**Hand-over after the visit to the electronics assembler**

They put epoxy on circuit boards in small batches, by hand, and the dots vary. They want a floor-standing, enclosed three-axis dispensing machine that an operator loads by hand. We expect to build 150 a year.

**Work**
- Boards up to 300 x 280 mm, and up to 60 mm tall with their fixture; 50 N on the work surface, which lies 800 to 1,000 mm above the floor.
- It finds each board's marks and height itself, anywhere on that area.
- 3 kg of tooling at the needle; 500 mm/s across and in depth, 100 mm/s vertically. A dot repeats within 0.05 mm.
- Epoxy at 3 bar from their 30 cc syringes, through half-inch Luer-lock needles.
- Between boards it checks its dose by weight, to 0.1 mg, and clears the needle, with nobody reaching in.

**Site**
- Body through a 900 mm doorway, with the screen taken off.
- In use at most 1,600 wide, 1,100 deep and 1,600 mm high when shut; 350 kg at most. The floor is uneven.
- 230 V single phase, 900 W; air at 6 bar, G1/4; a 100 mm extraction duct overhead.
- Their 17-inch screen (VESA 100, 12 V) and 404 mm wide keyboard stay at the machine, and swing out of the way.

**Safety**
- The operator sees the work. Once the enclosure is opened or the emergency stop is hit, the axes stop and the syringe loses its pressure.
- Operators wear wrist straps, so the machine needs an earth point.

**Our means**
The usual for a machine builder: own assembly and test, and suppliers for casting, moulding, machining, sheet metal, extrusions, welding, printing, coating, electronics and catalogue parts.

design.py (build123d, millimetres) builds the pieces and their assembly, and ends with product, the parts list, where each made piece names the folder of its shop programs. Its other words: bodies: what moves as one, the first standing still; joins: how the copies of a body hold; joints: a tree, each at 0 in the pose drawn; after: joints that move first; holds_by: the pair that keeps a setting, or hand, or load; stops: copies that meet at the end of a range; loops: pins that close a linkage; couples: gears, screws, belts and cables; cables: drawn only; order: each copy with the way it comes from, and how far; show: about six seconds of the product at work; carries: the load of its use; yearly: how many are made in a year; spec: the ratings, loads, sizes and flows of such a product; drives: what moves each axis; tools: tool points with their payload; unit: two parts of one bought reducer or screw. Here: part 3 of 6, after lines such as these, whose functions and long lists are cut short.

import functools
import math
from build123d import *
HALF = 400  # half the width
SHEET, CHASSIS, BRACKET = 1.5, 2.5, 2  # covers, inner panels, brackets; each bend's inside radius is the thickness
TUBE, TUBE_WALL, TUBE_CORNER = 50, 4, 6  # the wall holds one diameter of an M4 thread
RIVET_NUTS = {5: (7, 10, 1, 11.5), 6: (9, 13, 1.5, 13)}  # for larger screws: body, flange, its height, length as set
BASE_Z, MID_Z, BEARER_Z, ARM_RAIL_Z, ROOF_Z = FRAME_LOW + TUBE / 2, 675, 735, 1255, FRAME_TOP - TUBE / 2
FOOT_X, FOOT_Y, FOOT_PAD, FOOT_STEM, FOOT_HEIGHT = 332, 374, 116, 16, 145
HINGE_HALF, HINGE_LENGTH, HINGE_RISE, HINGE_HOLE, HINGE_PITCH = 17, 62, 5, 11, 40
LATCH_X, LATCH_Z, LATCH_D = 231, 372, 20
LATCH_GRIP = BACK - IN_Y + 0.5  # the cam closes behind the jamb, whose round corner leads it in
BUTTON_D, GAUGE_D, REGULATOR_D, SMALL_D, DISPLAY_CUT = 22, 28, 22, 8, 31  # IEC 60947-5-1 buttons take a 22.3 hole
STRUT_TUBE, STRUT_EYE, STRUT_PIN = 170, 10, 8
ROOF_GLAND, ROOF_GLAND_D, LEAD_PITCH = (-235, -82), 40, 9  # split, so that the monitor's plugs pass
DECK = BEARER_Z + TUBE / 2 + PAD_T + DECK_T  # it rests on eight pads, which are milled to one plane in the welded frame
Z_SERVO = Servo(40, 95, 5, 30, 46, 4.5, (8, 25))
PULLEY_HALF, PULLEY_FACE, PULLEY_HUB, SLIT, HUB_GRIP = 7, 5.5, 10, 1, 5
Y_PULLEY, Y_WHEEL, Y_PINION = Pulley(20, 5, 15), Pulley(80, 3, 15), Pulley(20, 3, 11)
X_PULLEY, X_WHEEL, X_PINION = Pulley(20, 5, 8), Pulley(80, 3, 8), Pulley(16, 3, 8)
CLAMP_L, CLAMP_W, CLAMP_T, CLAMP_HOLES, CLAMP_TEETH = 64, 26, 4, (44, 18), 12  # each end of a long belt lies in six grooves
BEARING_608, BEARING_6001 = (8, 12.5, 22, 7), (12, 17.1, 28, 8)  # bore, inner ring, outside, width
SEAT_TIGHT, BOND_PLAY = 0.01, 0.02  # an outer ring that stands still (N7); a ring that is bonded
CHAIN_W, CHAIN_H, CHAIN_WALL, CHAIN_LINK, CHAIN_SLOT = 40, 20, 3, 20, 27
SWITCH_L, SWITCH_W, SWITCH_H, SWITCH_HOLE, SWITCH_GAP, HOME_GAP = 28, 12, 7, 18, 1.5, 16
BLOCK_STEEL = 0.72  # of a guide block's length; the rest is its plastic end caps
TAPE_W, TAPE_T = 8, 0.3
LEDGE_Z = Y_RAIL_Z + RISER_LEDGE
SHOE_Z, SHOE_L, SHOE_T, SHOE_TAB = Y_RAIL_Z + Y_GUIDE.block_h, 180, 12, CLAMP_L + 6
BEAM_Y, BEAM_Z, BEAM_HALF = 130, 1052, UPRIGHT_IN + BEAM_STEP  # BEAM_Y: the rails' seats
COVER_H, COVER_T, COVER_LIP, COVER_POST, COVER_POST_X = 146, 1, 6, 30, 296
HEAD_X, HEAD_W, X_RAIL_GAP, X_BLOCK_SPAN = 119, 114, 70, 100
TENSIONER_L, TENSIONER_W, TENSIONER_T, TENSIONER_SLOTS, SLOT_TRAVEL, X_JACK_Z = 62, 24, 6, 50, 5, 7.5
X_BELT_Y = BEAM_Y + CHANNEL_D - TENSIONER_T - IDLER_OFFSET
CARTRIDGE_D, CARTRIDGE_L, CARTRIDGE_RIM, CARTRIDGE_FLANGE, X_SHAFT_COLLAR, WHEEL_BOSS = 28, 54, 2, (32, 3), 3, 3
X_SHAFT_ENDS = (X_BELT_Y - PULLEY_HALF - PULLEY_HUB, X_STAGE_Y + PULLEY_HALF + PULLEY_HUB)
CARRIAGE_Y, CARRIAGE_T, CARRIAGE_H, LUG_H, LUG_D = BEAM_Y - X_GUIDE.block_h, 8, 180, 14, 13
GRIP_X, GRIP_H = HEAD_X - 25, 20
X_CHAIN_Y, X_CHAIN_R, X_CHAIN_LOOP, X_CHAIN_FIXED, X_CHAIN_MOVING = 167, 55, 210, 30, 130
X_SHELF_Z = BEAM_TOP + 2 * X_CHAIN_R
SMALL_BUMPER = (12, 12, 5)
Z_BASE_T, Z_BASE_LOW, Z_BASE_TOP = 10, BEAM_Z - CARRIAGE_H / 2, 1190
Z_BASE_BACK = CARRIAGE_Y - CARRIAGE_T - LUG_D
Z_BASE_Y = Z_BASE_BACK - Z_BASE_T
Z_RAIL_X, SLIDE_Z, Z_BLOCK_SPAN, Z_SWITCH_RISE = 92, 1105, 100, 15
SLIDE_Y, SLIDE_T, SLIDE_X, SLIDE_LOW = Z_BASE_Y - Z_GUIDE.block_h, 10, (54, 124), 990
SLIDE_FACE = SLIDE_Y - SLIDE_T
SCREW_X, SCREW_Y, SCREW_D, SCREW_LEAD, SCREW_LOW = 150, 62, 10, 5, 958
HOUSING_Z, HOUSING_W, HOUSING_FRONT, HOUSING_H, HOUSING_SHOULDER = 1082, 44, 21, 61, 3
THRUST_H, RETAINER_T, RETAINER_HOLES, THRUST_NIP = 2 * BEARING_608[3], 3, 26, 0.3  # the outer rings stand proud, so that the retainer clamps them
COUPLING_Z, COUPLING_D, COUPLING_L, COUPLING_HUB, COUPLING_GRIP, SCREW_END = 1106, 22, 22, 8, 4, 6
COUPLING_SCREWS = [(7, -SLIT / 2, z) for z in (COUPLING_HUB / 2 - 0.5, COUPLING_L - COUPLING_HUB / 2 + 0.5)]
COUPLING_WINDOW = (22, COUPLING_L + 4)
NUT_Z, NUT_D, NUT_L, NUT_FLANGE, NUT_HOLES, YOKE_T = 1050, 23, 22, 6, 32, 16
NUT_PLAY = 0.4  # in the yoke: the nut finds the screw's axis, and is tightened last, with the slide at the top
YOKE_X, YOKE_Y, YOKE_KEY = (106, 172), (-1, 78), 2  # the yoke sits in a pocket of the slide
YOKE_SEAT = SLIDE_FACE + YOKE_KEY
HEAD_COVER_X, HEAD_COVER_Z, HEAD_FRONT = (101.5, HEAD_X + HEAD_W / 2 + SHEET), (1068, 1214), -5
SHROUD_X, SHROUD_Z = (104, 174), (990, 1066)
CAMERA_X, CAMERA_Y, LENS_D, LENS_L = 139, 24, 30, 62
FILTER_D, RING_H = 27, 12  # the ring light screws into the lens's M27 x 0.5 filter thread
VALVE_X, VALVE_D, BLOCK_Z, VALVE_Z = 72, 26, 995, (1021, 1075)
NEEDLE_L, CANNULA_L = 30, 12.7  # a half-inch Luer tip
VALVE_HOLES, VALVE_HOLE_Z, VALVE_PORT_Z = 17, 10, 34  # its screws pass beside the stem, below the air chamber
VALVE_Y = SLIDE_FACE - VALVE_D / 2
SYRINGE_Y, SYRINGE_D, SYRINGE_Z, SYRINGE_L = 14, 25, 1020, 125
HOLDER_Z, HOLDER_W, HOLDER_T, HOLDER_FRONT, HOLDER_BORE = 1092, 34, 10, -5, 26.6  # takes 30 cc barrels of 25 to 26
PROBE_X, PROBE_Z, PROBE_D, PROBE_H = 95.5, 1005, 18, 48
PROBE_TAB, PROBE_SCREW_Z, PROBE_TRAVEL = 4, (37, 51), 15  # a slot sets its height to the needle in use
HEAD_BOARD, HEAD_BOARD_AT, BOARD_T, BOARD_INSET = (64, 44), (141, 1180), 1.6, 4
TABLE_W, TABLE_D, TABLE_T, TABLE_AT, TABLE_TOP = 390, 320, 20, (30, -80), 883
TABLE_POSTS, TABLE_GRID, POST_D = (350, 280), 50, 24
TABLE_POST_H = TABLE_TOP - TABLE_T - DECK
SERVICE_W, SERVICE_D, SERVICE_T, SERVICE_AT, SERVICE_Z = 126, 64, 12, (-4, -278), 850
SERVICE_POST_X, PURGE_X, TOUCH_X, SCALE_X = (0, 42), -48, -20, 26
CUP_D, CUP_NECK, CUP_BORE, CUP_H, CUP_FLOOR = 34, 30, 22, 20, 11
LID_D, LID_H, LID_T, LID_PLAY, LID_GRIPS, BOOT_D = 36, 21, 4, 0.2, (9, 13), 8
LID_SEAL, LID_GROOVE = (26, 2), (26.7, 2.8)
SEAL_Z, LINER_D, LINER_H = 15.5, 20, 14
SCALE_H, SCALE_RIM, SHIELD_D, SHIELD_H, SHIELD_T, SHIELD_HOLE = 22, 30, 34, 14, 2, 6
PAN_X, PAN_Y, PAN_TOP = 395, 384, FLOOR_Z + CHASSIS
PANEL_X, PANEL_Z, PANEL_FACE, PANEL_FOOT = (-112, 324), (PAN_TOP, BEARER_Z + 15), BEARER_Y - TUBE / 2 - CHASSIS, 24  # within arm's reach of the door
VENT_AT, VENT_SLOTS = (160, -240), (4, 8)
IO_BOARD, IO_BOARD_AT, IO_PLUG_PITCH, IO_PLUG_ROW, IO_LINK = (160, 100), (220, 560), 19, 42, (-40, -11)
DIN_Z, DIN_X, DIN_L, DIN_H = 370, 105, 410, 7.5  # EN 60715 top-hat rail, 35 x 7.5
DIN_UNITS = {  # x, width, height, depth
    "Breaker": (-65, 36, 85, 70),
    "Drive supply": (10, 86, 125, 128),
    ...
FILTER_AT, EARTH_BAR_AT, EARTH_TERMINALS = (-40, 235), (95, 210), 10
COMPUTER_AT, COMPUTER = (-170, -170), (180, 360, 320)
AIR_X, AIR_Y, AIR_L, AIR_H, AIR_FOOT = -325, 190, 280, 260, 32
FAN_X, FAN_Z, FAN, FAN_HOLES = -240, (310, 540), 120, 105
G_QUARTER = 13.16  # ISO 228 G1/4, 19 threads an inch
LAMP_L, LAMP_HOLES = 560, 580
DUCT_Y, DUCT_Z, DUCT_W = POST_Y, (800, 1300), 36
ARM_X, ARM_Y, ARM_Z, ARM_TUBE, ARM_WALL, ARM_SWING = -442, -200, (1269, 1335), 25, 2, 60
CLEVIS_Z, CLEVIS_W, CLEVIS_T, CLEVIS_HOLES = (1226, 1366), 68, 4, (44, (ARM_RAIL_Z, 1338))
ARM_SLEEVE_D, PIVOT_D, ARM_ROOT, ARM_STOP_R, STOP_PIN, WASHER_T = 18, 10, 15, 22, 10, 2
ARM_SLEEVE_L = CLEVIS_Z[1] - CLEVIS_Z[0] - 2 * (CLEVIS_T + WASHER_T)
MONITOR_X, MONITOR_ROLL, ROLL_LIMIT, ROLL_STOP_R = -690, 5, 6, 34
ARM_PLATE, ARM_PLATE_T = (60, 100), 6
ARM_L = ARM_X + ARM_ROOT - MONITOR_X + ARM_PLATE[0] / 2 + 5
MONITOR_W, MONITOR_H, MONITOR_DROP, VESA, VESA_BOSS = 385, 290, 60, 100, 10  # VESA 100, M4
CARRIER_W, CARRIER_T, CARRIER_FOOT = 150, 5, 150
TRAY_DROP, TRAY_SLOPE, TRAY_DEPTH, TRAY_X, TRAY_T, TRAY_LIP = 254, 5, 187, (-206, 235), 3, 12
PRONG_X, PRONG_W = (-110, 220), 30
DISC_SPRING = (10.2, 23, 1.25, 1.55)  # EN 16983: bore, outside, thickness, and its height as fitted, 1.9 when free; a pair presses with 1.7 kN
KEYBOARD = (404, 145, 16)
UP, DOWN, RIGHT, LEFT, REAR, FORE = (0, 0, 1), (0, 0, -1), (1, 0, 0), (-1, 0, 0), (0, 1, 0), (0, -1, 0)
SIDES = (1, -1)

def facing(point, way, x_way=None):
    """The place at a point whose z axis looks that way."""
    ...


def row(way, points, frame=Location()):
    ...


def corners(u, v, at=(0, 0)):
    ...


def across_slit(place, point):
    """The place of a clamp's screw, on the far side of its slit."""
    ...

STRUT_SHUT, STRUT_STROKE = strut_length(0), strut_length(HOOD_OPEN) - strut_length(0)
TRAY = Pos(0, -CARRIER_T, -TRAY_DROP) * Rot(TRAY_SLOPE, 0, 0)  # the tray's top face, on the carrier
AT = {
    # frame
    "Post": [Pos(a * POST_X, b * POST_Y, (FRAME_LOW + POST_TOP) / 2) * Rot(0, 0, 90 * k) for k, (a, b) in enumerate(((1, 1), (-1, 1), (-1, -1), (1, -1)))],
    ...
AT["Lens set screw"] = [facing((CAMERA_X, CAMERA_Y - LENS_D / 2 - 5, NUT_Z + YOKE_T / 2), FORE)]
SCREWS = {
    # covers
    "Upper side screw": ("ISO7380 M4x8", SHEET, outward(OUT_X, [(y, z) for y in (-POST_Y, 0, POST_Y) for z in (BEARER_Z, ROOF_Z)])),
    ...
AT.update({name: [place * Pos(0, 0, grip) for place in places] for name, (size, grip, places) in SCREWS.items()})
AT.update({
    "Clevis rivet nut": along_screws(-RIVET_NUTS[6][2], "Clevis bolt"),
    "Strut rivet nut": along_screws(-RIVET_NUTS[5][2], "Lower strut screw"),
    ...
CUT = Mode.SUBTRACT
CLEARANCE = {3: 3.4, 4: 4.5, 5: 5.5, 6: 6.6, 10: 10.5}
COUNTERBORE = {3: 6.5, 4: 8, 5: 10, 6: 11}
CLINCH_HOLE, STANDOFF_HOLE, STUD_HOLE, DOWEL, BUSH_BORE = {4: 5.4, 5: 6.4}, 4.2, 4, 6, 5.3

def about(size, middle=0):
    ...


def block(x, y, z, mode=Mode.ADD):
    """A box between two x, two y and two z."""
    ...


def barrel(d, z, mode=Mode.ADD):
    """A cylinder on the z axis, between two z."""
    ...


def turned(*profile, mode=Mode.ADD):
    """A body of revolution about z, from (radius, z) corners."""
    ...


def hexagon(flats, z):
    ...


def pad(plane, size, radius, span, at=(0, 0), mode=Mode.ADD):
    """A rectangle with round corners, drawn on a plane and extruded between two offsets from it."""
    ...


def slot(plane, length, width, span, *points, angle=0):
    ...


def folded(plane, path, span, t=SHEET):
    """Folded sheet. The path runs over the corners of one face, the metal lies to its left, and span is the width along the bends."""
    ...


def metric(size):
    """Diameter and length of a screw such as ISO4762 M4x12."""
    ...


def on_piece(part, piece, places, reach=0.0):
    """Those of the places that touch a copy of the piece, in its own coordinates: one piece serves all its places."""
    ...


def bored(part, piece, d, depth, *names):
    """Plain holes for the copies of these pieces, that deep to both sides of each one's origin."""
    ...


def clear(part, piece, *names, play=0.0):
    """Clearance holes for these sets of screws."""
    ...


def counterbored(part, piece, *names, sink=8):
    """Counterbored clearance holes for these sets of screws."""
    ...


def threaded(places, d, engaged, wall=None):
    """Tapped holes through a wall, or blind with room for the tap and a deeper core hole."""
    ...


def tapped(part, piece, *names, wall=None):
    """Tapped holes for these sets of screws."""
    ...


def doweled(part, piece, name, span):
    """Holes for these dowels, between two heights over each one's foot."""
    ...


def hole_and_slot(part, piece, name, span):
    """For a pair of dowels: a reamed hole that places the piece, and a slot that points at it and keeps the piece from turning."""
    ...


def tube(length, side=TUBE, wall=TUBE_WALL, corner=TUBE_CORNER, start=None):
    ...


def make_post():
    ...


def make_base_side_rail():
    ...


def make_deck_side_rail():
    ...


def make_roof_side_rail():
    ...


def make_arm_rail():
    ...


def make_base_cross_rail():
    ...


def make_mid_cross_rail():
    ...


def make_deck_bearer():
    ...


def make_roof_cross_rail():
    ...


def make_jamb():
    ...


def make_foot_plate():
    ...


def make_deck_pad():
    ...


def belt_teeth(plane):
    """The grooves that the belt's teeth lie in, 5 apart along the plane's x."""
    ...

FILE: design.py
def make_countershaft():
    r, length, collar = X_PULLEY.bore / 2, X_SHAFT_ENDS[1] - X_SHAFT_ENDS[0], 2 * PULLEY_HALF + PULLEY_HUB
    with BuildPart() as part:
        barrel(2 * r - BOND_PLAY, (0, length))
        chamfer(part.edges().filter_by(GeomType.CIRCLE), 0.4)
        barrel(11.5, (collar, collar + X_SHAFT_COLLAR))
    return part.part


def make_x_tensioner():
    size, grip, places = SCREWS["X jack screw"]
    d, length = metric(size)
    with BuildPart() as part:
        with BuildSketch():
            RectangleRounded(TENSIONER_L, TENSIONER_W, 3)
        extrude(amount=TENSIONER_T)
        tapped(part, "X tensioner", "X idler screw", "X tensioner screw", wall=TENSIONER_T)
        threaded(on_piece(part, "X tensioner", places), d, length - grip + SLOT_TRAVEL / 2)  # deep enough for the belt's whole take-up
    return part.part

def make_carriage():
    with BuildPart() as part:  # two lugs reach round the beam's cover
        block(about(HEAD_W), (-CARRIAGE_T - LUG_D, 0), about(CARRIAGE_H))
        block(about(HEAD_W), (-CARRIAGE_T - LUG_D, -CARRIAGE_T), about(CARRIAGE_H - 2 * LUG_H), CUT)
        counterbored(part, "Carriage", "Carriage screw", "Grip screw", "X head screw", sink=5)
        clear(part, "Carriage", "Z base screw")
        doweled(part, "Carriage", "Z base dowel", (-LUG_D, 8))
    return part.part


def make_belt_grip():
    with BuildPart() as part:
        block(about(CLAMP_L), (CARRIAGE_Y - X_BELT_Y, CLAMP_W / 2), (-GRIP_H, 0))
        belt_teeth(Plane.XY)
        tapped(part, "Belt grip", "X clamp screw", "Grip screw")
    return part.part


# ---------------------------------------------------------------- Z axis and head


def make_z_base():
    with BuildPart() as part:
        block(about(HEAD_W), (0, Z_BASE_T), (Z_BASE_LOW - BEAM_Z, Z_BASE_TOP - BEAM_Z))
        pad(Plane.XZ, (44, 76), 7, (-Z_BASE_T, 0), (22, -24), CUT)
        counterbored(part, "Z base", "Z housing screw", sink=5)
        tapped(part, "Z base", "Z base screw", "Z rail screw", "Z switch screw", "X bracket screw", wall=Z_BASE_T)
        threaded(on_piece(part, "Z base", AT["Z bumper"]), SMALL_BUMPER[2], 0, Z_BASE_T)
        tapped(part, "Z base", "Head cover screw")
        hole_and_slot(part, "Z base", "Z base dowel", (8, 18))
    return part.part


def make_z_housing():
    outside = BEARING_608[2]
    with BuildPart() as part:
        block(about(HOUSING_W), (-HOUSING_FRONT, Z_BASE_Y - SCREW_Y), (THRUST_NIP, HOUSING_H))
        with Locations(facing((0, 0, 0), DOWN)):
            CounterBoreHole(outside / 2 - 2, outside / 2, THRUST_H, HOUSING_H)
        barrel(Z_SERVO.pilot + 0.05, (THRUST_H + HOUSING_SHOULDER, HOUSING_H), CUT)
        rims = part.edges().filter_by(GeomType.CIRCLE).group_by(Axis.Z)
        chamfer(rims[0] + rims[-1], 0.4)
        pad(Plane.XZ, COUPLING_WINDOW, 5, (0, HOUSING_FRONT), (0, COUPLING_Z + COUPLING_L / 2 - HOUSING_Z), CUT)  # for the coupling's key
        tapped(part, "Z housing", "Z housing screw", "Retainer screw", "Z motor screw")
    return part.part


def make_bearing_retainer():
    with BuildPart() as part:
        with BuildSketch():
            RectangleRounded(RETAINER_HOLES + 11, RETAINER_HOLES + 11, 3)
            Circle(BEARING_608[2] / 2 - 2, mode=CUT)
        extrude(amount=RETAINER_T)
        clear(part, "Bearing retainer", "Retainer screw")
    return part.part


def make_slide():
    with BuildPart() as part:
        block([x - Z_RAIL_X for x in SLIDE_X], (-SLIDE_T, 0), (SLIDE_LOW - SLIDE_Z, Z_BLOCK_SPAN / 2))
        pad(Plane.XZ, (40, YOKE_T + 0.03), 4, (SLIDE_T - YOKE_KEY, SLIDE_T), (YOKE_X[0] + 15 - Z_RAIL_X, NUT_Z + YOKE_T / 2 - SLIDE_Z), CUT)
        counterbored(part, "Slide", "Slide screw", "Yoke screw", "Holder screw", sink=5)
        tapped(part, "Slide", "Valve screw", "Probe screw", wall=SLIDE_T)
    return part.part


def make_nut_yoke():  # ties the ball nut to the slide, and holds the lens
    (x0, x1), (y0, y1) = [x - SCREW_X for x in YOKE_X], [y - SCREW_Y for y in YOKE_Y]
    with BuildPart() as part:
        with BuildSketch() as outline:
            Polygon((x0, y0), (x1, y0), (x1, y1), (-HOUSING_W / 2, y1), (-HOUSING_W / 2, YOKE_SEAT - SCREW_Y), (x0, YOKE_SEAT - SCREW_Y), align=None)
            fillet(outline.vertices().sort_by_distance((-HOUSING_W / 2, YOKE_SEAT - SCREW_Y))[0], 3.5)
            Circle((NUT_D + NUT_PLAY) / 2, mode=CUT)
            with Locations((CAMERA_X - SCREW_X, CAMERA_Y - SCREW_Y)):
                Circle(LENS_D / 2 + 0.025, mode=CUT)
        extrude(amount=YOKE_T)
        tapped(part, "Nut yoke", "Ball nut screw", wall=YOKE_T)
        tapped(part, "Nut yoke", "Yoke screw", "Shroud screw")
        bored(part, "Nut yoke", 4, 6, "Lens set screw")  # M4
    return part.part


def make_syringe_holder():
    with BuildPart() as part:
        with BuildSketch() as outline:
            with Locations((0, HOLDER_FRONT - SYRINGE_Y)):
                Rectangle(HOLDER_W, SLIDE_FACE - HOLDER_FRONT, align=(Align.CENTER, Align.MIN))
            fillet(outline.vertices().group_by(Axis.Y)[0], 8)
            Circle(HOLDER_BORE / 2, mode=CUT)
            with Locations((0, VALVE_Y - SYRINGE_Y)):
                Circle(8.5, mode=CUT)  # the valve's micrometer passes here
        extrude(amount=HOLDER_T)
        tapped(part, "Syringe holder", "Holder screw")
        bored(part, "Syringe holder", 4, 8, "Thumb screw")  # M4
    return part.part


def make_head_cover():
    width = HEAD_COVER_X[1] - HEAD_COVER_X[0]
    with BuildPart() as part:
        folded(Plane.XY, [(0, 48), (0, 0), (width, 0), (width, Z_BASE_BACK - HEAD_FRONT)], (0, HEAD_COVER_Z[1] - HEAD_COVER_Z[0]))
        clear(part, "Head cover", "Head cover screw")
    return part.part


def make_camera_shroud():
    left, right = (x - CAMERA_X for x in SHROUD_X)
    with BuildPart() as part:
        folded(Plane.XY, [(left, 42), (left, 0), (right, 0), (right, 42)], (0, SHROUD_Z[1] - SHROUD_Z[0]), COVER_T)
        clear(part, "Camera shroud", "Shroud screw")
    return part.part


def make_x_chain_bracket():  # carries the chain's end and the head board
    with BuildPart() as part:
        folded(Plane.YZ, [(X_CHAIN_Y + CHAIN_W / 2 - Z_BASE_BACK, 0), (0, 0), (0, 1144 - X_SHELF_Z)], about(HEAD_BOARD[0] + 4), CHASSIS)
        pad(Plane.XY, (44, 22), 5, (-CHASSIS, 0), (0, 28), CUT)  # the cables drop to the board here
        bored(part, "X chain bracket", STANDOFF_HOLE, CHASSIS, "Head standoff")
        clear(part, "X chain bracket", "X bracket screw")
        bored(part, "X chain bracket", CLINCH_HOLE[4], CHASSIS + 0.5, "X chain nut")
    return part.part


def board(size):
    with BuildSketch() as outline:
        Rectangle(*size)
        with GridLocations(size[0] - 2 * BOARD_INSET, size[1] - 2 * BOARD_INSET, 2, 2):
            Circle(1.6, mode=CUT)
    extrude(outline.sketch, BOARD_T)


def make_head_board():
    with BuildPart() as part:
        board(HEAD_BOARD)
    return part.part


# ---------------------------------------------------------------- table and service station


def make_table():
    with BuildPart() as part:
        with BuildSketch():
            RectangleRounded(TABLE_W, TABLE_D, 6)
        extrude(amount=-TABLE_T)
        threaded(GridLocations(TABLE_GRID, TABLE_GRID, 7, 6).local_locations, 5, 10)  # for the work's clamps
        with GridLocations(6 * TABLE_GRID, 1, 2, 1):
            Hole(DOWEL / 2)  # 6 H7, for the fixture's dowels
        with GridLocations(*TABLE_POSTS, 2, 2):
            CounterBoreHole(CLEARANCE[6] / 2, COUNTERBORE[6] / 2, 7, TABLE_T)
        tapped(part, "Table", "Bonding screw")
    return part.part


def spacer(height):
    barrel(POST_D, (0, height))
    barrel(CLEARANCE[6], (0, height), CUT)


def make_table_post():
    with BuildPart() as part:
        spacer(TABLE_POST_H)
    return part.part


def make_service_post():
    with BuildPart() as part:
        spacer(SERVICE_Z - DECK)
    return part.part


def make_service_plate():
    with BuildPart() as part:
        with BuildSketch():
            RectangleRounded(SERVICE_W, SERVICE_D, 5)
        extrude(amount=-SERVICE_T)
        with Locations(*[(x - SERVICE_AT[0], 0) for x in SERVICE_POST_X]):
            CounterBoreHole(CLEARANCE[6] / 2, COUNTERBORE[6] / 2, 6.5, SERVICE_T)
        bored(part, "Service plate", CLEARANCE[5], SERVICE_T, "Purge cup")
        bored(part, "Service plate", 8, SERVICE_T, "Needle sensor")  # M8
        tapped(part, "Service plate", "Scale screw", wall=SERVICE_T)
    return part.part


def make_purge_cup():
    r, neck, groove = CUP_D / 2, CUP_NECK / 2, about(LID_GROOVE[1], SEAL_Z)
    with BuildPart() as part:
        turned((0, 0), (r, 0), (r, CUP_FLOOR), (neck, CUP_FLOOR), (neck, CUP_H - 0.6), (neck - 0.4, CUP_H), (0, CUP_H))
        turned((LID_GROOVE[0] / 2, groove[0]), (r, groove[0]), (r, groove[1]), (LID_GROOVE[0] / 2, groove[1]), mode=CUT)
        with Locations((0, 0, CUP_H)):
            CounterBoreHole(5 / 2, CUP_BORE / 2, CUP_H - CUP_FLOOR, CUP_H)  # M5, for the vacuum fitting
    return part.part


def make_purge_lid():
    r, bore = LID_D / 2, (CUP_NECK + LID_PLAY) / 2
    with BuildPart() as part:  # the chamfer leads the O-ring in
        turned((bore + 0.6, 0), (r, 0), (r, LID_H), (BOOT_D / 2, LID_H), (BOOT_D / 2, LID_H - LID_T), (bore, LID_H - LID_T), (bore, 1.5))
        for z in LID_GRIPS:
            turned((r - 1, z), (r, z), (r, z + 2), (r - 1, z + 2), mode=CUT)
    return part.part


def make_scale_shield():  # keeps draughts off the weigh cell's cup; the needle comes in through its top
    with BuildPart() as part:
        barrel(SHIELD_D, (0, SHIELD_H))
        with Locations(facing((0, 0, 0), DOWN)):
            CounterBoreHole(SHIELD_HOLE / 2, (SCALE_RIM + LID_PLAY) / 2, SHIELD_H - SHIELD_T, SHIELD_H)
    return part.part


# ---------------------------------------------------------------- electrics and air


def make_floor_pan():
    with BuildPart() as part:
        folded(Plane.YZ, [(PAN_Y, -20), (PAN_Y, CHASSIS), (-PAN_Y, CHASSIS), (-PAN_Y, -20)], about(2 * (FOOT_X - 20)), CHASSIS)
        block(about(2 * PAN_X), about(2 * (PAN_Y - 2 * CHASSIS)), (0, CHASSIS))
        slot(Plane.XY, 56, 6, (0, CHASSIS), *[Vector(VENT_AT) + place.position for place in GridLocations(70, 14, *VENT_SLOTS).local_locations])  # the fans' air leaves here
        clear(part, "Floor pan", "Floor screw")
        bored(part, "Floor pan", CLINCH_HOLE[4], CHASSIS + 0.5, "Floor nut")
    return part.part


def make_electrical_panel():
    (left, right), height = PANEL_X, PANEL_Z[1] - PANEL_Z[0]
    with BuildPart() as part:
        folded(Plane.XY, [(left, 22), (left, 0), (right, 0), (right, 22)], (8, BEARER_Z - TUBE / 2 - 8 - PANEL_Z[0]), CHASSIS)
        folded(Plane.YZ, [(-PANEL_FOOT, 0), (CHASSIS, 0), (CHASSIS, height)], (left + 2 * CHASSIS, right - 2 * CHASSIS), CHASSIS)
        bored(part, "Electrical panel", STANDOFF_HOLE, CHASSIS, "IO standoff")
        clear(part, "Electrical panel", "Panel screw", "Panel foot screw")
        bored(part, "Electrical panel", CLINCH_HOLE[4], CHASSIS + 0.5, "Panel nut")
    return part.part


def make_io_board():
    with BuildPart() as part:
        board(IO_BOARD)
    return part.part


def make_air_panel():
    with BuildPart() as part:
        folded(Plane.ZX, [(AIR_H, 0), (0, 0), (0, -AIR_FOOT)], about(AIR_L), CHASSIS)
        clear(part, "Air panel", "Air panel screw")
        bored(part, "Air panel", CLINCH_HOLE[4], CHASSIS + 0.5, "Air panel nut")
    return part.part


# ---------------------------------------------------------------- monitor arm


def make_arm_clevis():
    height, wall, r = CLEVIS_Z[1] - CLEVIS_Z[0], -HALF - ARM_X, CLEVIS_W / 2
    with BuildPart() as part:
        folded(Plane.ZX, [(height, 0), (height, wall), (0, wall), (0, 0)], about(CLEVIS_W), CLEVIS_T)
        for z in ((0, CLEVIS_T), (height - CLEVIS_T, height)):
            barrel(2 * r, z)
        Hole(PIVOT_D / 2 + 0.15, height)
        with BuildSketch(Plane.XY.offset(height)):  # the stop pin ends the swing here
            with BuildLine() as track:
                CenterArc((0, 0), ARM_STOP_R, 180 - ARM_SWING + 0.6, ARM_SWING - 1.2)
            SlotArc(track.wire(), STOP_PIN + 0.5)
        extrude(amount=-CLEVIS_T, mode=CUT)
        clear(part, "Arm clevis", "Clevis bolt")
    return part.part


def make_arm_sleeve():
    with BuildPart() as part:
        barrel(ARM_SLEEVE_D, (0, ARM_SLEEVE_L))
        Hole(PIVOT_D / 2 + 0.15)
    return part.part


def make_arm_tube():
    with BuildPart() as part:
        tube(ARM_L, ARM_TUBE, ARM_WALL, 3, -ARM_ROOT)
        with Locations(Rot(90, 0, 0)):
            Hole(ARM_SLEEVE_D / 2 + 0.1)
        with Locations(Pos(0, 0, ARM_STOP_R) * Rot(90, 0, 0)):
            Hole((STOP_PIN + 0.05) / 2)
    return part.part


def make_arm_plate():
    with BuildPart() as part:
        with BuildSketch():
            RectangleRounded(*ARM_PLATE, 5)
            Circle(PIVOT_D / 2 + 0.15, mode=CUT)
        extrude(amount=ARM_PLATE_T)
        tapped(part, "Arm plate", "Roll stop screw", wall=ARM_PLATE_T)
    return part.part


def make_monitor_carrier():
    under_tray = lambda run: (TRAY * Pos(0, -run, -TRAY_T)).position
    corner, toe = under_tray(TRAY_T * math.tan(math.radians(TRAY_SLOPE))), under_tray(CARRIER_FOOT)
    with BuildPart() as part:
        folded(Plane.YZ, [(-CARRIER_T, ROLL_STOP_R + 16), (corner.Y, corner.Z), (toe.Y, toe.Z)], about(CARRIER_W), CARRIER_T)
        with Locations(Rot(90, 0, 0)):
            Hole(CLEARANCE[PIVOT_D] / 2, CARRIER_T)
        with BuildSketch(Plane.XZ):  # the stop screw's head ends the roll here
            with BuildLine() as track:
                CenterArc((0, 0), ROLL_STOP_R, 90 - ROLL_LIMIT + 0.4, 2 * ROLL_LIMIT - 0.8)
            SlotArc(track.wire(), 9)
        extrude(amount=CARRIER_T, mode=CUT)
        clear(part, "Monitor carrier", "Monitor screw")
    return part.part


def make_keyboard_tray():
    root, front, prong = -27, TRAY_T - TRAY_DEPTH, PRONG_W / 2 + 4
    with BuildPart() as part:  # lips at the front and at both sides keep the keyboard in
        folded(Plane.YZ, [(root, 0), (front, 0), (front, TRAY_LIP)], (PRONG_X[0] + prong, PRONG_X[1] - prong), TRAY_T)
        for x in PRONG_X:  # two prongs, for a wrist rest
            folded(Plane.YZ, [(root, 0), (front - 4, 0), (front - 44, -12)], about(PRONG_W, x), TRAY_T)
        folded(Plane.ZX, [(TRAY_LIP, TRAY_X[0]), (0, TRAY_X[0]), (0, TRAY_X[1] + TRAY_T), (TRAY_LIP, TRAY_X[1] + TRAY_T)], (front + 4 * TRAY_T, root), TRAY_T)
        block((TRAY_X[0] + TRAY_T, TRAY_X[1]), (front + 3 * TRAY_T, root), (-TRAY_T, 0))
    return part.part


# ---------------------------------------------------------------- standard parts

HEADS = {  # across, high, key
    "ISO4762": {3: (5.5, 3, 2.5), 4: (7, 4, 3), 5: (8.5, 5, 4), 6: (10, 6, 5)},
    "ISO7380": {3: (5.7, 1.65, 2), 4: (7.6, 2.2, 2.5), 5: (9.5, 2.75, 3)},
    "ISO10642": {4: (9, 2.5, 2.5)},
    "ISO7045": {3: (5.6, 2.4, 2)},
    "ISO4017": {5: (8, 3.5, 0), 10: (16, 6.4, 0)},
}


def socket(key, top, depth):
    with BuildSketch(Plane.XY.offset(top)) as section:
        RegularPolygon(key / 2, 6, major_radius=False)
    extrude(section.sketch, -depth, mode=CUT)


@functools.cache
def make_screw(size):
    standard, (d, length) = size.split()[0], metric(size)
    across, high, key = HEADS[standard][d]
    r, shank = across / 2, [(0, -length), (0.38 * d, -length), (d / 2, 0.12 * d - length)]
    with BuildPart() as part:
        if standard == "ISO4017":
            turned(*shank, (d / 2, 0), (0, 0))
            hexagon(across, (0, high))
        elif standard == "ISO10642":
            turned(*shank, (d / 2, -high), (r, 0), (0, 0))
            socket(key, 0, 0.7 * high)
        else:
            crown = {"ISO4762": [(r, 0.9 * high), (0.9 * r, high)], "ISO7380": [(r, 0.15 * high), (0.9 * r, 0.4 * high), (0.42 * r, high)], "ISO7045": [(r, 0.45 * high), (0.57 * r, high)]}
            turned(*shank, (d / 2, 0), (r, 0), *crown[standard], (0, high))
            socket(key, high, 0.55 * high)
    return part.part


@functools.cache
def make_set_screw():
    with BuildPart() as part:
        turned((0, -5), (1.55, -5), (2, -4.5), (2, 0), (0, 0))
        socket(2, 0, 2)
    return part.part


@functools.cache
def make_nut(d, flats, height, collar=0):
    with BuildPart() as part:
        hexagon(flats, (0, height))
        if collar:
            barrel(flats - 1, (height, height + collar))
        Hole(d / 2)
    return part.part


@functools.cache
def make_ring(bore, outside, height):
    with BuildPart() as part:
        barrel(outside, (0, height))
        Hole(bore / 2)
    return part.part


def make_stud(length):
    with BuildPart() as part:
        barrel(STUD_HOLE, (0, length))
        chamfer(part.edges().group_by(Axis.Z)[-1], 0.45)
    return part.part


def make_inner_ring(bearing):
    return make_ring(bearing[0], bearing[1], bearing[3])


def make_outer_ring(bearing):
    return make_ring(bearing[1] + 0.6, bearing[2], bearing[3])


@functools.cache
def make_pin(d, length):
    with BuildPart() as part:
        barrel(d, (0, length))
        chamfer(part.edges().filter_by(GeomType.CIRCLE), d / 10)
    return part.part


def make_clinch_nut(d, across):
    with BuildPart() as part:
        barrel(across, (0, 2))
        barrel(CLINCH_HOLE[d], (-0.9, 0))
        Hole(d / 2)
    return part.part


def make_rivet_nut(d):
    body, flange, height, length = RIVET_NUTS[d]
    with BuildPart() as part:
        barrel(flange, (0, height))
        barrel(body, (-length, 0))
        barrel(d, (-length, height), CUT)
        barrel(d + 0.6, (-TUBE_WALL - 1, height), CUT)
    return part.part


def make_o_ring(bore, cord):
    with BuildPart() as part:
        Torus((bore + cord) / 2, cord / 2)
    return part.part


def make_disc_spring():
    bore, outside, t, height = DISC_SPRING
    with BuildPart() as part:
        turned((bore / 2, height - t), (outside / 2, 0), (outside / 2, t), (bore / 2, height))
    return part.part


def make_standoff(length, d=4):
    with BuildPart() as part:  # male and female
        hexagon(d + 3, (0, length))
        barrel(d, (-6, 0))
        barrel(d, (length - 9, length), CUT)
    return part.part


def make_gland():
    with BuildPart() as part:
        turned((0, -8), (8, -8), (8, 0), (7.6, 0), (7.6, 5.5), (10.6, 7), (10.6, 20), (7.6, 25), (0, 25))
        hexagon(19, (0, 3.5))
        Hole(5)
    return part.part


# ---------------------------------------------------------------- bought units: cabinet


def make_roof_gland():
    with BuildPart() as part:
        hexagon(46, (0, 6))
        barrel(ROOF_GLAND_D, (-9, 12))
        with GridLocations(1, LEAD_PITCH, 1, 3):
            Hole(3.05)
    return part.part


def make_levelling_foot():
    r = FOOT_PAD / 2
    with BuildPart() as part:
        turned((0, 0), (r - 3, 0), (r, 3), (r, 14), (r - 8, 24), (22, 34), (15, 42), (0, 42))
        hexagon(24, (42, 58))
        barrel(FOOT_STEM, (58, FOOT_HEIGHT))
    return part.part


def hinge_leaf(side, knuckles, reliefs):
    block((0, side * HINGE_HALF), (-HINGE_RISE, 0), about(HINGE_LENGTH))
    with Locations((0, -HINGE_RISE)):
        for span in knuckles:
            barrel(2 * HINGE_RISE, span)
        for span in reliefs:
            block(about(2 * HINGE_RISE + 0.6), about(2 * HINGE_RISE), span, CUT)
    with Locations(*row(FORE, [(side * HINGE_HOLE, -HINGE_RISE, s * HINGE_PITCH / 2) for s in SIDES])):
        CounterSinkHole(CLEARANCE[4] / 2, 4.5, HINGE_RISE, 90)


def make_hinge_base():
    with BuildPart() as part:
        hinge_leaf(-1, [(-HINGE_LENGTH / 2, -13), (13, HINGE_LENGTH / 2)], [about(26)])
        with Locations((0, -HINGE_RISE)):
            barrel(5, about(26))
    return part.part


def make_hinge_leaf():
    with BuildPart() as part:
        hinge_leaf(1, [about(25.8)], [(-HINGE_LENGTH / 2, -12.9), (12.9, HINGE_LENGTH / 2)])
        with Locations((0, -HINGE_RISE)):
            Hole(2.53)
    return part.part


def make_latch_housing():
    with BuildPart() as part:
        pad(Plane.XY, (74, 30), 3, (0, 6), (-22, 0))
        barrel(LATCH_D, (0.2 - LATCH_GRIP, 0))
        Hole(6.05)
        with BuildSketch(Plane.XY.offset(6)):  # a quarter turn
            with BuildLine() as track:
                CenterArc((0, 0), 10, 180.3, 89.4)
            SlotArc(track.wire(), 4.1)
        extrude(amount=-3, mode=CUT)
    return part.part


def make_latch_handle():
    with BuildPart() as part:
        pad(Plane.XY, (66, 20), 4, (6.1, 18), (-22, 0))
        barrel(26, (6.1, 20))
        barrel(12, (-LATCH_GRIP, 6.1))
        block(about(8), about(8), (-LATCH_GRIP - 2.8, -LATCH_GRIP))
        with Locations((-10, 0)):
            barrel(4, (3.2, 6.1))
        barrel(4, (-LATCH_GRIP - 2.8, 10 - LATCH_GRIP), CUT)
        block(about(2), about(8), (8, 20), CUT)  # keyway
    return part.part


def make_latch_key():
    with BuildPart() as part:
        block(about(2), about(8), (8, 22))
        with BuildSketch(Plane.XY.offset(22)):
            with Locations(Rot(0, 0, 22) * Pos(0, -14)):
                RectangleRounded(26, 46, 8)
                with Locations((0, -9)):
                    Circle(5, mode=CUT)
        extrude(amount=5)
    return part.part


def make_latch_cam():
    with BuildPart() as part:
        pad(Plane.XY, (56, 19), 6, (-3, 0), (17, 0))
        block(about(8.1), about(8.1), (-3, 0), CUT)
    return part.part


def make_strut_tube():
    with BuildPart() as part:
        turned((0, -8), (5, -8), (9, -16), (9, -STRUT_TUBE - 16), (0, -STRUT_TUBE - 16))
        with Locations(Rot(0, 90, 0)):
            barrel(18, about(STRUT_EYE))
            Hole(STRUT_PIN / 2, STRUT_EYE)
        barrel(8.1, (-STRUT_TUBE - 16, -STRUT_TUBE), CUT)
        barrel(14.1, (-STRUT_TUBE, STRUT_STROKE + 10 - STRUT_TUBE), CUT)
    return part.part


def make_strut_rod():
    piston = STRUT_SHUT - STRUT_TUBE + STRUT_STROKE
    with BuildPart() as part:
        barrel(8, (7, piston))
        barrel(14, (piston, piston + 6))
        with Locations(Rot(0, 90, 0)):
            barrel(18, about(STRUT_EYE))
            Hole(STRUT_PIN / 2, STRUT_EYE)
    return part.part


def make_hood_switch():
    with BuildPart() as part:
        pad(Plane.XY, (48, 22), 3, (0, 4))
        block(about(26), about(22), (0, 13))
        clear(part, "Hood switch", "Hood switch screw")
    return part.part


def make_hood_magnet():
    with BuildPart() as part:
        pad(Plane.XY, (42, 14), 3, (0, 13))
        tapped(part, "Hood magnet", "Hood magnet screw", wall=9)
    return part.part


def make_button():
    with BuildPart() as part:
        turned((0, -42), (9.5, -42), (9.5, -14), (BUTTON_D / 2, -14), (BUTTON_D / 2, 0), (13.5, 0), (13.5, 5), (10.5, 7), (10, 6), (10, 9), (0, 9.5))
    return part.part


def make_emergency_stop():
    with BuildPart() as part:
        turned((0, -48), (9.5, -48), (9.5, -14), (BUTTON_D / 2, -14), (BUTTON_D / 2, 1), (13, 1), (13, 8), (9, 8), (9, 16), (15, 16), (15, 23), (11, 27), (0, 29))
    return part.part


def make_pressure_display():
    r = DISPLAY_CUT / 2 - 0.1
    with BuildPart() as part:
        pad(Plane.XY, (35, 35), 2, (0, 5))
        block(about(24), (-3, 11), (4.5, 5), CUT)
        with GridLocations(9, 1, 3, 1), Locations((0, -10)):
            barrel(5, (5, 6))
        block(about(2 * r), about(2 * r), (-28, 0))
        with BuildSketch(Plane.XZ):  # its clips
            Polygon((-r - 0.6, -BRACKET), (-r, -9), (r, -9), (r + 0.6, -BRACKET), align=None)
        extrude(amount=5, both=True)
    return part.part


def make_pressure_gauge():
    with BuildPart() as part:
        turned((0, -34), (5, -34), (5, -22), (GAUGE_D / 2, -22), (GAUGE_D / 2, 0), (17, 0), (17, 6), (15, 7), (14.5, 5), (0, 5))
        with Locations(Rot(0, 0, 40)):
            block(about(1), (-3, 12), (5, 5.6))
    return part.part


def make_regulator():
    with BuildPart() as part:
        block(about(30), about(30), (-42, 0))
        barrel(REGULATOR_D, (0, 9))
        barrel(20, (9, 30))
        with PolarLocations(10.4, 10):
            barrel(2.4, (13, 30), CUT)
    return part.part


def make_air_switch():
    with BuildPart() as part:
        turned((0, -24), (SMALL_D / 2, -24), (SMALL_D / 2, 0), (8, 0), (8, 3), (4, 5), (1.5, 5), (2.2, 20), (0, 21))
    return part.part


def make_pilot_lamp():
    with BuildPart() as part:
        turned((0, -20), (SMALL_D / 2, -20), (SMALL_D / 2, 0), (5, 0), (5, 2), (2.5, 4), (0, 4.5))
    return part.part


def make_earth_point():
    with BuildPart() as part:  # for the operator's wrist strap
        pad(Plane.XY, (64, 44), 4, (0, 2), (17, 5))
        barrel(10, (0, 6))
        barrel(SMALL_D, (-16, 0))
        barrel(4, (-10, 6), CUT)
    return part.part


def make_monitor():
    face = VESA_BOSS + 46
    with BuildPart() as part:
        with Locations(*corners(VESA, VESA)):
            barrel(12, (0, VESA_BOSS))
        pad(Plane.XY, (270, 190), 20, (VESA_BOSS, face - 22))
        pad(Plane.XY, (MONITOR_W, MONITOR_H), 5, (face - 22, face))
        pad(Plane.XY, (204, 40), 4, (face - 20, face), (18, -MONITOR_H / 2 - 4))
        block(about(MONITOR_W - 40), about(MONITOR_H - 34), (face - 2, face), CUT)
        with Locations((4, -MONITOR_H / 2 - 6)), GridLocations(20, 1, 5, 1):
            barrel(7, (face, face + 1.5))
        tapped(part, "Monitor", "Monitor screw", wall=9)
    return part.part


def make_keyboard():
    width, depth, height = KEYBOARD
    key = 18
    with BuildPart() as part:
        pad(Plane.XY, (width, depth), 6, (0, height))
        with BuildSketch(Plane.XY.offset(height)):
            for x, y, columns, rows in ((-63, -3, 15, 4), (-63, 52, 15, 1), (105, 34, 3, 3), (105, -48, 3, 1), (166, 34, 3, 3), (-171, -48, 3, 1), (36, -48, 4, 1)):
                with Locations((x, y)), GridLocations(key, key, columns, rows):
                    Rectangle(key - 3, key - 3)
            with Locations((-72, -48)):
                Rectangle(8 * key - 3, key - 3)
        extrude(amount=6)
        pad(Plane.XY, (52, 54), 3, (height - 1, height), (166, -29), CUT)  # touchpad
    return part.part


# ---------------------------------------------------------------- bought units: axes


def rail_section(guide, play):
    with BuildSketch(Plane.YZ) as section:
        Rectangle(guide.width + 2 * play, guide.height + play, align=(Align.CENTER, Align.MIN))
        with Locations(*[(s * guide.width / 2, guide.height - 2.5) for s in SIDES]):
            Rectangle(2 - 2 * play, 2 - 2 * play, mode=CUT)  # raceways
    return section.sketch


def make_rail(guide, length):
    with BuildPart() as part:
        extrude(rail_section(guide, 0), length / 2, both=True)
        with Locations(*[(s, 0, guide.height) for s in guide.stations(length)]):
            CounterBoreHole(guide.hole / 2, guide.sink / 2, guide.sink_depth, guide.height)
    return part.part


def make_block(guide):
    with BuildPart() as part:
        block(about(guide.block_l), about(guide.block_w - 1), (guide.skirt, guide.block_h - 0.5))  # end caps and wipers
        block(about(BLOCK_STEEL * guide.block_l), about(guide.block_w), (guide.skirt, guide.block_h))
        extrude(rail_section(guide, 0.02), guide.block_l, both=True, mode=CUT)
        with Locations(*[(u, v, guide.block_h) for u, v in guide.block_holes()]):
            Hole(guide.thread / 2, guide.thread_depth)
    return part.part


def make_motor(servo):
    side, flange, length = servo.side, servo.flange, servo.length
    with BuildPart() as part:
        pad(Plane.XY, (side, side), 2, (22 - length, 0))
        with Locations(*servo.holes):
            Hole(servo.hole / 2, flange)
            with Locations((0, 0, -flange)):
                barrel(2.1 * servo.hole, (-length, 0), CUT)
        barrel(side - 7 - servo.hole, (-length, 22 - length))  # encoder
        block((side / 2 - 8, side / 2 + 5), about(14), (4 - length, 34 - length))  # power and encoder sockets
        barrel(servo.pilot, (0, 2.5))
        barrel(servo.shaft + 0.06, (-10, 2.5), CUT)
        barrel(side / 2 + 0.06, (-50.05, -9.95), CUT)
    return part.part


def make_rotor(servo):
    with BuildPart() as part:
        barrel(servo.shaft, (-10, servo.shaft_length))
        chamfer(part.edges().group_by(Axis.Z)[-1], 0.5)
        barrel(servo.side / 2, (-50, -10))
    return part.part


def clamp_hub(d, z, free, screw, point, grip):
    """Slits a hub between two z, frees that half of it at one end, and bores it for the screw that draws it shut."""
    block((0, d), about(SLIT), z, CUT)
    block((0, d), about(2 * d), about(SLIT, free), CUT)
    with Locations(across_slit(Location(), point)):
        barrel(screw, (-d, 0), CUT)
        barrel(CLEARANCE[screw], (0, grip), CUT)
        barrel(HEADS["ISO4762"][screw][0] + 0.5, (grip, d), CUT)


def toothed(pulley):
    with BuildSketch() as outline:
        Circle(pulley.radius)
        with PolarLocations(pulley.radius - 0.1 * pulley.pitch, pulley.teeth):
            Circle(0.31 * pulley.pitch, mode=CUT)
    extrude(outline.sketch, PULLEY_FACE, both=True)
    for s in SIDES:
        barrel(2 * pulley.radius + 4, (s * PULLEY_FACE, s * PULLEY_HALF))


def make_pulley(pulley, boss=0):
    hub = (PULLEY_HALF, PULLEY_HALF + PULLEY_HUB)
    with BuildPart() as part:
        toothed(pulley)
        barrel(pulley.hub, hub)
        if boss:
            barrel(12, (-PULLEY_HALF - boss, -PULLEY_HALF))
        Hole(pulley.bore / 2)
        clamp_hub(pulley.hub, hub, PULLEY_HALF + SLIT / 2, 4, pulley.screw, HUB_GRIP)
    return part.part


def make_idler():
    outside, width = BEARING_608[2:]
    with BuildPart() as part:
        toothed(Y_PULLEY)
        with Locations(facing((0, 0, -PULLEY_HALF), DOWN)):
            CounterBoreHole(outside / 2 - 2, (outside + BOND_PLAY) / 2, PULLEY_HALF + width / 2, 2 * PULLEY_HALF)
    return part.part


def belt_outline(first, second, centres):
    lean = (first - second) / centres
    touch = [(x + r * lean, r * math.sqrt(1 - lean * lean)) for x, r in ((0, first), (centres, second))]
    with BuildSketch() as outline:
        with BuildLine():
            Line(*touch)
            ThreePointArc(touch[1], (centres + second, 0), (touch[1][0], -touch[1][1]))
            Line(*[(x, -y) for x, y in touch[::-1]])
            ThreePointArc((touch[0][0], -touch[0][1]), (-first, 0), touch[0])
        make_face()
    return outline.sketch


def make_belt(first, second, centres, width, t):
    with BuildPart() as part:
        extrude(belt_outline(first + t, second + t, centres), width / 2, both=True)
        extrude(belt_outline(first, second, centres), width / 2, both=True, mode=CUT)
    return part.part


def make_bumper(d, height, stud):
    with BuildPart() as part:
        barrel(d, (0, height))
        fillet(part.edges().group_by(Axis.Z)[-1], 1.5)
        barrel(stud, (2 - 2 * stud, 0))
    return part.part


def make_switch():
    with BuildPart() as part:
        block((0, SWITCH_L), about(SWITCH_W), (0, SWITCH_H))
        with Locations((SWITCH_HOLE, 0), (SWITCH_HOLE - 6, 0)):
            Hole(CLEARANCE[3] / 2)
    return part.part


def make_tape(length):
    with BuildPart() as part:
        block(about(length), about(TAPE_W), (0, TAPE_T))
    return part.part

def make_y_read_head():
    with BuildPart() as part:
        block(about(36), (-SHOE_T / 2, SHOE_Z + SHOE_T / 2 - LEDGE_Z - 1), (0, 14))
        clear(part, "Y read head", "Y head screw")
    return part.part


def make_x_read_head():
    with BuildPart() as part:
        block(about(36), (-8, 8), (0, 33))
        tapped(part, "X read head", "X head screw", wall=7)
    return part.part


def make_chain_end():
    with BuildPart() as part:  # the chain goes on toward +x
        with BuildSketch(Plane.XZ) as side:
            Rectangle(CHAIN_LINK, CHAIN_H, align=Align.MIN)
            chamfer(side.vertices().group_by(Axis.X)[0].sort_by(Axis.Y)[-1], 8)
        extrude(amount=CHAIN_W / 2, both=True)
        block((0, CHAIN_LINK), about(CHAIN_W - 2 * CHAIN_WALL), (CHAIN_WALL, CHAIN_H), CUT)
        slot(Plane.XY, CHAIN_SLOT, CLEARANCE[4], (0, CHAIN_WALL), (CHAIN_LINK / 2, 0), angle=90)
    return part.part


def make_ball_screw():
    with BuildPart() as part:
        barrel(SCREW_D, (SCREW_LOW - HOUSING_Z, -6))
        barrel(11.5, (-6, 0))
        barrel(BEARING_608[0], (0, THRUST_H + 9))
        barrel(SCREW_END, (THRUST_H + 9, COUPLING_Z + 10 - HOUSING_Z))
    return part.part


def make_ball_nut():
    with BuildPart() as part:
        pad(Plane.XY, (NUT_HOLES + 10, NUT_D + 3), 8, (-NUT_FLANGE, 0))
        barrel(NUT_D, (0, NUT_L))
        Hole(SCREW_D / 2 + 0.02)
        clear(part, "Ball nut", "Ball nut screw")
    return part.part


def make_bearing_locknut():
    with BuildPart() as part:
        barrel(12, (0, HOUSING_SHOULDER + 0.5))
        hexagon(13, (HOUSING_SHOULDER + 0.5, 8))
        Hole(BEARING_608[0] / 2)
    return part.part


def make_coupling():
    with BuildPart() as part:
        barrel(COUPLING_D, (0, COUPLING_L))
        Hole(SCREW_END / 2)
        barrel(Z_SERVO.shaft, (COUPLING_L / 2, COUPLING_L), CUT)
        clamp_hub(COUPLING_D, (0, COUPLING_HUB), COUPLING_HUB - SLIT / 2, 3, COUPLING_SCREWS[0], COUPLING_GRIP)
        clamp_hub(COUPLING_D, (COUPLING_L - COUPLING_HUB, COUPLING_L), COUPLING_L - COUPLING_HUB + SLIT / 2, 3, COUPLING_SCREWS[1], COUPLING_GRIP)
    return part.part


# ---------------------------------------------------------------- bought units: head and service station


def make_camera():
    with BuildPart() as part:
        pad(Plane.XY, (29, 29), 2, (0, 30))
        barrel(12, (30, 40))
        barrel(LENS_D, (-LENS_L, 0))  # C-mount lens
        barrel(FILTER_D, (-LENS_L, 4 - LENS_L), CUT)
    return part.part


def make_ring_light():
    with BuildPart() as part:
        turned((20, 0), (23, 0), (23, RING_H), (FILTER_D / 2, RING_H), (FILTER_D / 2, RING_H + 3), (12, RING_H + 3), (12, 6))
    return part.part


def make_height_probe():
    with BuildPart() as part:
        block(about(15), (-PROBE_D, 0), about(PROBE_H))
        block(about(15), (-PROBE_TAB, 0), (0, PROBE_SCREW_Z[1] + PROBE_TRAVEL / 2 + 5))
        with Locations((0, -PROBE_D / 2)):
            barrel(2, (-PROBE_H / 2 - 6, 0))  # its stylus, drawn in; it comes out 25 to probe, 7 below the needle
        slot(Plane.XZ, PROBE_SCREW_Z[1] - PROBE_SCREW_Z[0] + PROBE_TRAVEL + CLEARANCE[3], CLEARANCE[3], (0, PROBE_TAB), (0, sum(PROBE_SCREW_Z) / 2), angle=90)
    return part.part


def make_valve_cylinder():
    with BuildPart() as part:
        pad(Plane.XY, (VALVE_D, VALVE_D), 2, (0, VALVE_Z[1] - VALVE_Z[0]))
        with Locations(facing((-VALVE_D / 2, 0, VALVE_PORT_Z), LEFT)):
            barrel(5, (-6, 0), CUT)  # air port, M5
        barrel(8, (VALVE_Z[1] - VALVE_Z[0] - 8, VALVE_Z[1] - VALVE_Z[0]), CUT)
        clear(part, "Valve cylinder", "Valve screw")
    return part.part


def make_valve_solenoid():  # screwed straight into the valve's air port, so that no tube is filled at each shot
    with BuildPart() as part:
        barrel(5, (-5, 0))
        hexagon(8, (0, 4))
        pad(Plane.XY, (46, 15), 1, (4, 20), (13, 0))
    return part.part


def make_valve_micrometer():
    with BuildPart() as part:
        turned((0, -7), (4, -7), (4, 0), (5, 0), (5, 14), (7, 17), (7, 46), (6, 47), (0, 47))
    return part.part


def make_valve_block():
    height, reach, feed = VALVE_Z[0] - BLOCK_Z, SYRINGE_Y - VALVE_Y, 10
    with BuildPart() as part:
        pad(Plane.XY, (30, VALVE_D), 1, (0, height))
        hexagon(11, (-7, 0))
        barrel(4, (-14, -7))  # Luer cone, ISO 80369-7
        block(about(11), (reach - 5.5, 0), (feed - 5, SYRINGE_Z - BLOCK_Z))  # elbow
        barrel(2.5, (-14, feed + 2), CUT)
        with Locations(facing((0, 0, feed), FORE)):
            barrel(2, (0, -reach), CUT)
        with Locations((0, reach)):
            barrel(4, (feed - 2, height), CUT)
    return part.part


def make_needle():
    with BuildPart() as part:
        turned((0.25, 0), (0.45, 0), (0.45, CANNULA_L), (1.5, CANNULA_L), (3.5, 19), (3.5, NEEDLE_L), (2, NEEDLE_L), (2, 19), (0.25, 15))
    return part.part


def make_syringe():
    r = SYRINGE_D / 2
    with BuildPart() as part:
        turned((1, -8), (2, -8), (2, 0), (5, 0), (5, 6), (r, 16), (r, SYRINGE_L), (r + 1.5, SYRINGE_L), (r + 1.5, SYRINGE_L + 12), (3, SYRINGE_L + 14), (3, SYRINGE_L + 26), (1, SYRINGE_L + 26), (1, SYRINGE_L), (r - 1.2, SYRINGE_L), (r - 1.2, 17), (1, 6))
    return part.part


def make_thumb_screw():
    with BuildPart() as part:
        barrel(4, (0, 9))
        barrel(12, (9, 13))
    return part.part


def make_purge_boot():
    with BuildPart() as part:
        turned((1.5, -7), (BOOT_D / 2 - 0.5, -7), (BOOT_D / 2 + 0.3, -5), (BOOT_D / 2 + 0.3, 0), (6, 0), (6, 2), (3, 3), (0.4, 1))
    return part.part


def make_purge_liner():  # catches the fluid; the air passes round it and between its feet
    r = LINER_D / 2
    with BuildPart() as part:
        turned((0, 1.5), (r - 1, 1.5), (r, LINER_H), (r - 0.6, LINER_H), (r - 1.5, 2.1), (0, 2.1))
        with PolarLocations(6, 3):
            barrel(4, (0, 1.5))
    return part.part


def make_vacuum_fitting():
    with BuildPart() as part:
        hexagon(8, (0, 5))
        barrel(7, (5, 14))
        barrel(5, (-SERVICE_T - CUP_FLOOR + 0.5, 0))
        Hole(1.25)
    return part.part


def make_needle_sensor():
    with BuildPart() as part:
        turned((0, -10), (4, -10), (4, 0), (8, 0), (8, 26), (5, 30), (5, 38), (3, 41), (0, 41))
    return part.part


def make_weigh_scale():
    with BuildPart() as part:
        pad(Plane.XY, (62, 40), 3, (0, SCALE_H))
        pad(Plane.XY, (14, 62), 3, (0, 3))
        turned((13, SCALE_H), (SCALE_RIM / 2, SCALE_H), (SCALE_RIM / 2, SCALE_H + 3), (13, SCALE_H + 3))  # this rim centres the shield
        turned((0, SCALE_H), (10, SCALE_H), (13, SCALE_H + 9), (12, SCALE_H + 9), (9.5, SCALE_H + 2), (0, SCALE_H + 2))  # the cup
        clear(part, "Weigh scale", "Scale screw")
    return part.part


# ---------------------------------------------------------------- bought units: electrics and air


def make_amplifier():
    with BuildPart() as part:
        pad(Plane.XY, (44, 156), 3, (0, 3))
        block(about(44), about(130), (0, 90))
        with Locations((22, 0, 48)), GridLocations(1, 12, 1, 10):
            Box(20, 7, 84, mode=CUT)  # heat sink
        for y, length in ((42, 30), (0, 26), (-40, 34)):  # command and safe torque off, encoder, and power and motor sockets
            block((-16, -4), about(length, y), (90, 100))
        clear(part, "Amplifier", "Amplifier screw")
    return part.part


def make_din_rail():
    with BuildPart() as part:
        block(about(DIN_L), about(27), (0, DIN_H))
        block(about(DIN_L), about(35), (DIN_H - 1, DIN_H))
        block(about(DIN_L), about(25), (1, DIN_H), CUT)
        clear(part, "DIN rail", "DIN screw")
    return part.part


def make_din_unit(name):
    width, height, depth = DIN_UNITS[name][1:]
    with BuildPart() as part:
        block(about(width), about(height), (-4, depth - 20))
        block(about(width), about(height - 30), (0, depth))
        with BuildSketch(Plane.YZ):  # the clip
            Polygon((-17.55, 0), (-17.55, -1), (-16.9, -1), (-18, -4), (18, -4), (16.9, -1), (17.55, -1), (17.55, 0), align=None)
        extrude(amount=width, both=True, mode=CUT)
        with Locations((0, 0, depth - 20)), GridLocations(8, height - 15, int(width // 9), 2):
            Hole(2, 4)  # terminals
    return part.part


def make_mains_filter():
    with BuildPart() as part:
        pad(Plane.XY, (106, 30), 4, (0, 1))
        pad(Plane.XY, (80, 52), 5, (0, 36))
        clear(part, "Mains filter", "Filter screw")
    return part.part


def make_earth_bar():
    with BuildPart() as part:
        block(about(10 * EARTH_TERMINALS + 28), about(10), (0, 8))
        with Locations((0, 0, 8)), GridLocations(10, 1, EARTH_TERMINALS, 1):
            barrel(6, (0, 3))
        clear(part, "Earth bar", "Earth screw")
    return part.part


def make_computer():
    width, depth, height = COMPUTER
    with BuildPart() as part:
        block(about(width + 44), about(depth - 40), (0, 2))
        pad(Plane.XZ, (width, height), 4, about(depth), (0, height / 2))
        with Locations((0, -depth / 2, 40)), Locations(*[(0, 0, 14 * k) for k in range(8)]):
            Box(width - 40, 4, 6, mode=CUT)  # vents
        block(about(148), (-depth / 2 - 2, 0), (height - 70, height - 28))  # drive
        clear(part, "Computer", "Computer screw")
    return part.part


def make_air_filter():
    with BuildPart() as part:
        pad(Plane.XY, (70, 20), 3, (0, 3))
        block(about(40), about(40), (0, 48))
        with Locations(facing((0, 0, 28), REAR)):
            barrel(36, (-100, 0))  # bowl
            barrel(30, (0, 62))  # knob
        barrel(30, (48, 60))  # gauge
        clear(part, "Air filter", "Air unit screw")
    return part.part


def make_dump_valve():
    with BuildPart() as part:
        pad(Plane.XY, (60, 20), 3, (0, 3))
        block(about(34), about(40), (0, 36))
        block(about(22), (-58, 0), (4, 32))  # solenoid
        clear(part, "Dump valve", "Air unit screw")
    return part.part


def make_valve_manifold():
    with BuildPart() as part:
        pad(Plane.XY, (108, 20), 3, (0, 3))
        block(about(80), about(44), (0, 20))
        with GridLocations(20, 1, 3, 1):  # fluid and vacuum solenoids, and the low-air switch
            block(about(16), (-22, 50), (20, 46))
        clear(part, "Valve manifold", "Air unit screw")
    return part.part


def make_ejector():
    with BuildPart() as part:
        pad(Plane.XY, (88, 16), 3, (0, 3))
        block(about(62), about(18), (0, 30))
        clear(part, "Ejector", "Air unit screw")
    return part.part


def make_fan():
    with BuildPart() as part:
        pad(Plane.XY, (FAN, FAN), 6, (0, 25))
        Hole(FAN / 2 - 3)
        barrel(44, (0, 25))
        with PolarLocations(FAN / 3 - 1, 7), Locations(Pos(0, 0, 12) * Rot(35, 0, 0)):
            Box(FAN / 3, 24, 1.5)
        tapped(part, "Fan", "Fan screw", wall=25)
    return part.part


def make_fan_filter():
    with BuildPart() as part:
        pad(Plane.XY, (FAN + 4, FAN + 4), 6, (0, 6))
        slot(Plane.XY, 92, 7, (0, 6), *[(0, 11 * k) for k in range(-4, 5)])
        clear(part, "Fan filter", "Fan screw")
    return part.part


def make_isolator():
    with BuildPart() as part:
        block(about(50), about(50), (-48, 0))
        tapped(part, "Isolator", "Isolator screw", wall=9)
    return part.part


def make_isolator_handle():
    with BuildPart() as part:
        pad(Plane.XY, (56, 56), 4, (0, 4))
        barrel(36, (4, 14))
        pad(Plane.XY, (9, 44), 3, (14, 30))
        barrel(8, (-SHEET, 0))
        clear(part, "Isolator handle", "Isolator screw")
    return part.part


def make_air_inlet():
    with BuildPart() as part:
        hexagon(19, (0, 14))
        barrel(16, (-22, 0))
        Hole(4.05)
        barrel(G_QUARTER, (4, 14), CUT)
    return part.part


def make_work_lamp():
    with BuildPart() as part:
        pad(Plane.XY, (LAMP_L + 36, 20), 3, (0, 2))
        pad(Plane.YZ, (28, 30), 9, about(LAMP_L), (0, 15))
        clear(part, "Work lamp", "Lamp screw")
    return part.part


def make_wiring_duct():
    length = DUCT_Z[1] - DUCT_Z[0]
    with BuildPart() as part:
        block(about(length), about(DUCT_W), (0, 30))
        block(about(length), about(DUCT_W - 4), (2, 30), CUT)
        clear(part, "Wiring duct", "Duct screw")
    return part.part


# ---------------------------------------------------------------- assembly


def copies(name, piece=None):
    """The piece at each of its places; a set of screws knows its own size."""
    return [place * (piece or make_screw(SCREWS[name][0])) for place in AT[name]]


if __name__ == "__main__":
    assembly = Compound(children=[
        *copies("Post", make_post()),  # Post
        *copies("Base side rail", make_base_side_rail()),  # Base side rail
        *copies("Deck side rail", make_deck_side_rail()),  # Deck side rail
        *copies("Roof side rail", make_roof_side_rail()),  # Roof side rail
        *copies("Arm rail", make_arm_rail()),  # Arm rail
        *copies("Base cross rail", make_base_cross_rail()),  # Base cross rail
        *copies("Mid cross rail", make_mid_cross_rail()),  # Mid cross rail
        *copies("Deck bearer", make_deck_bearer()),  # Deck bearer
        *copies("Roof cross rail", make_roof_cross_rail()),  # Roof cross rail
        *copies("Jamb", make_jamb()),  # Jamb
        *copies("Foot plate", make_foot_plate()),  # Foot plate
        *copies("Deck pad", make_deck_pad()),  # Deck pad
        *copies("Levelling foot", make_levelling_foot()),  # Levelling foot
        *copies("Foot nut", make_nut(16, 24, 14.8)),  # Foot nut
        *copies("Clevis rivet nut", make_rivet_nut(6)),  # Clevis rivet nut
        *copies("Strut rivet nut", make_rivet_nut(5)),  # Strut rivet nut
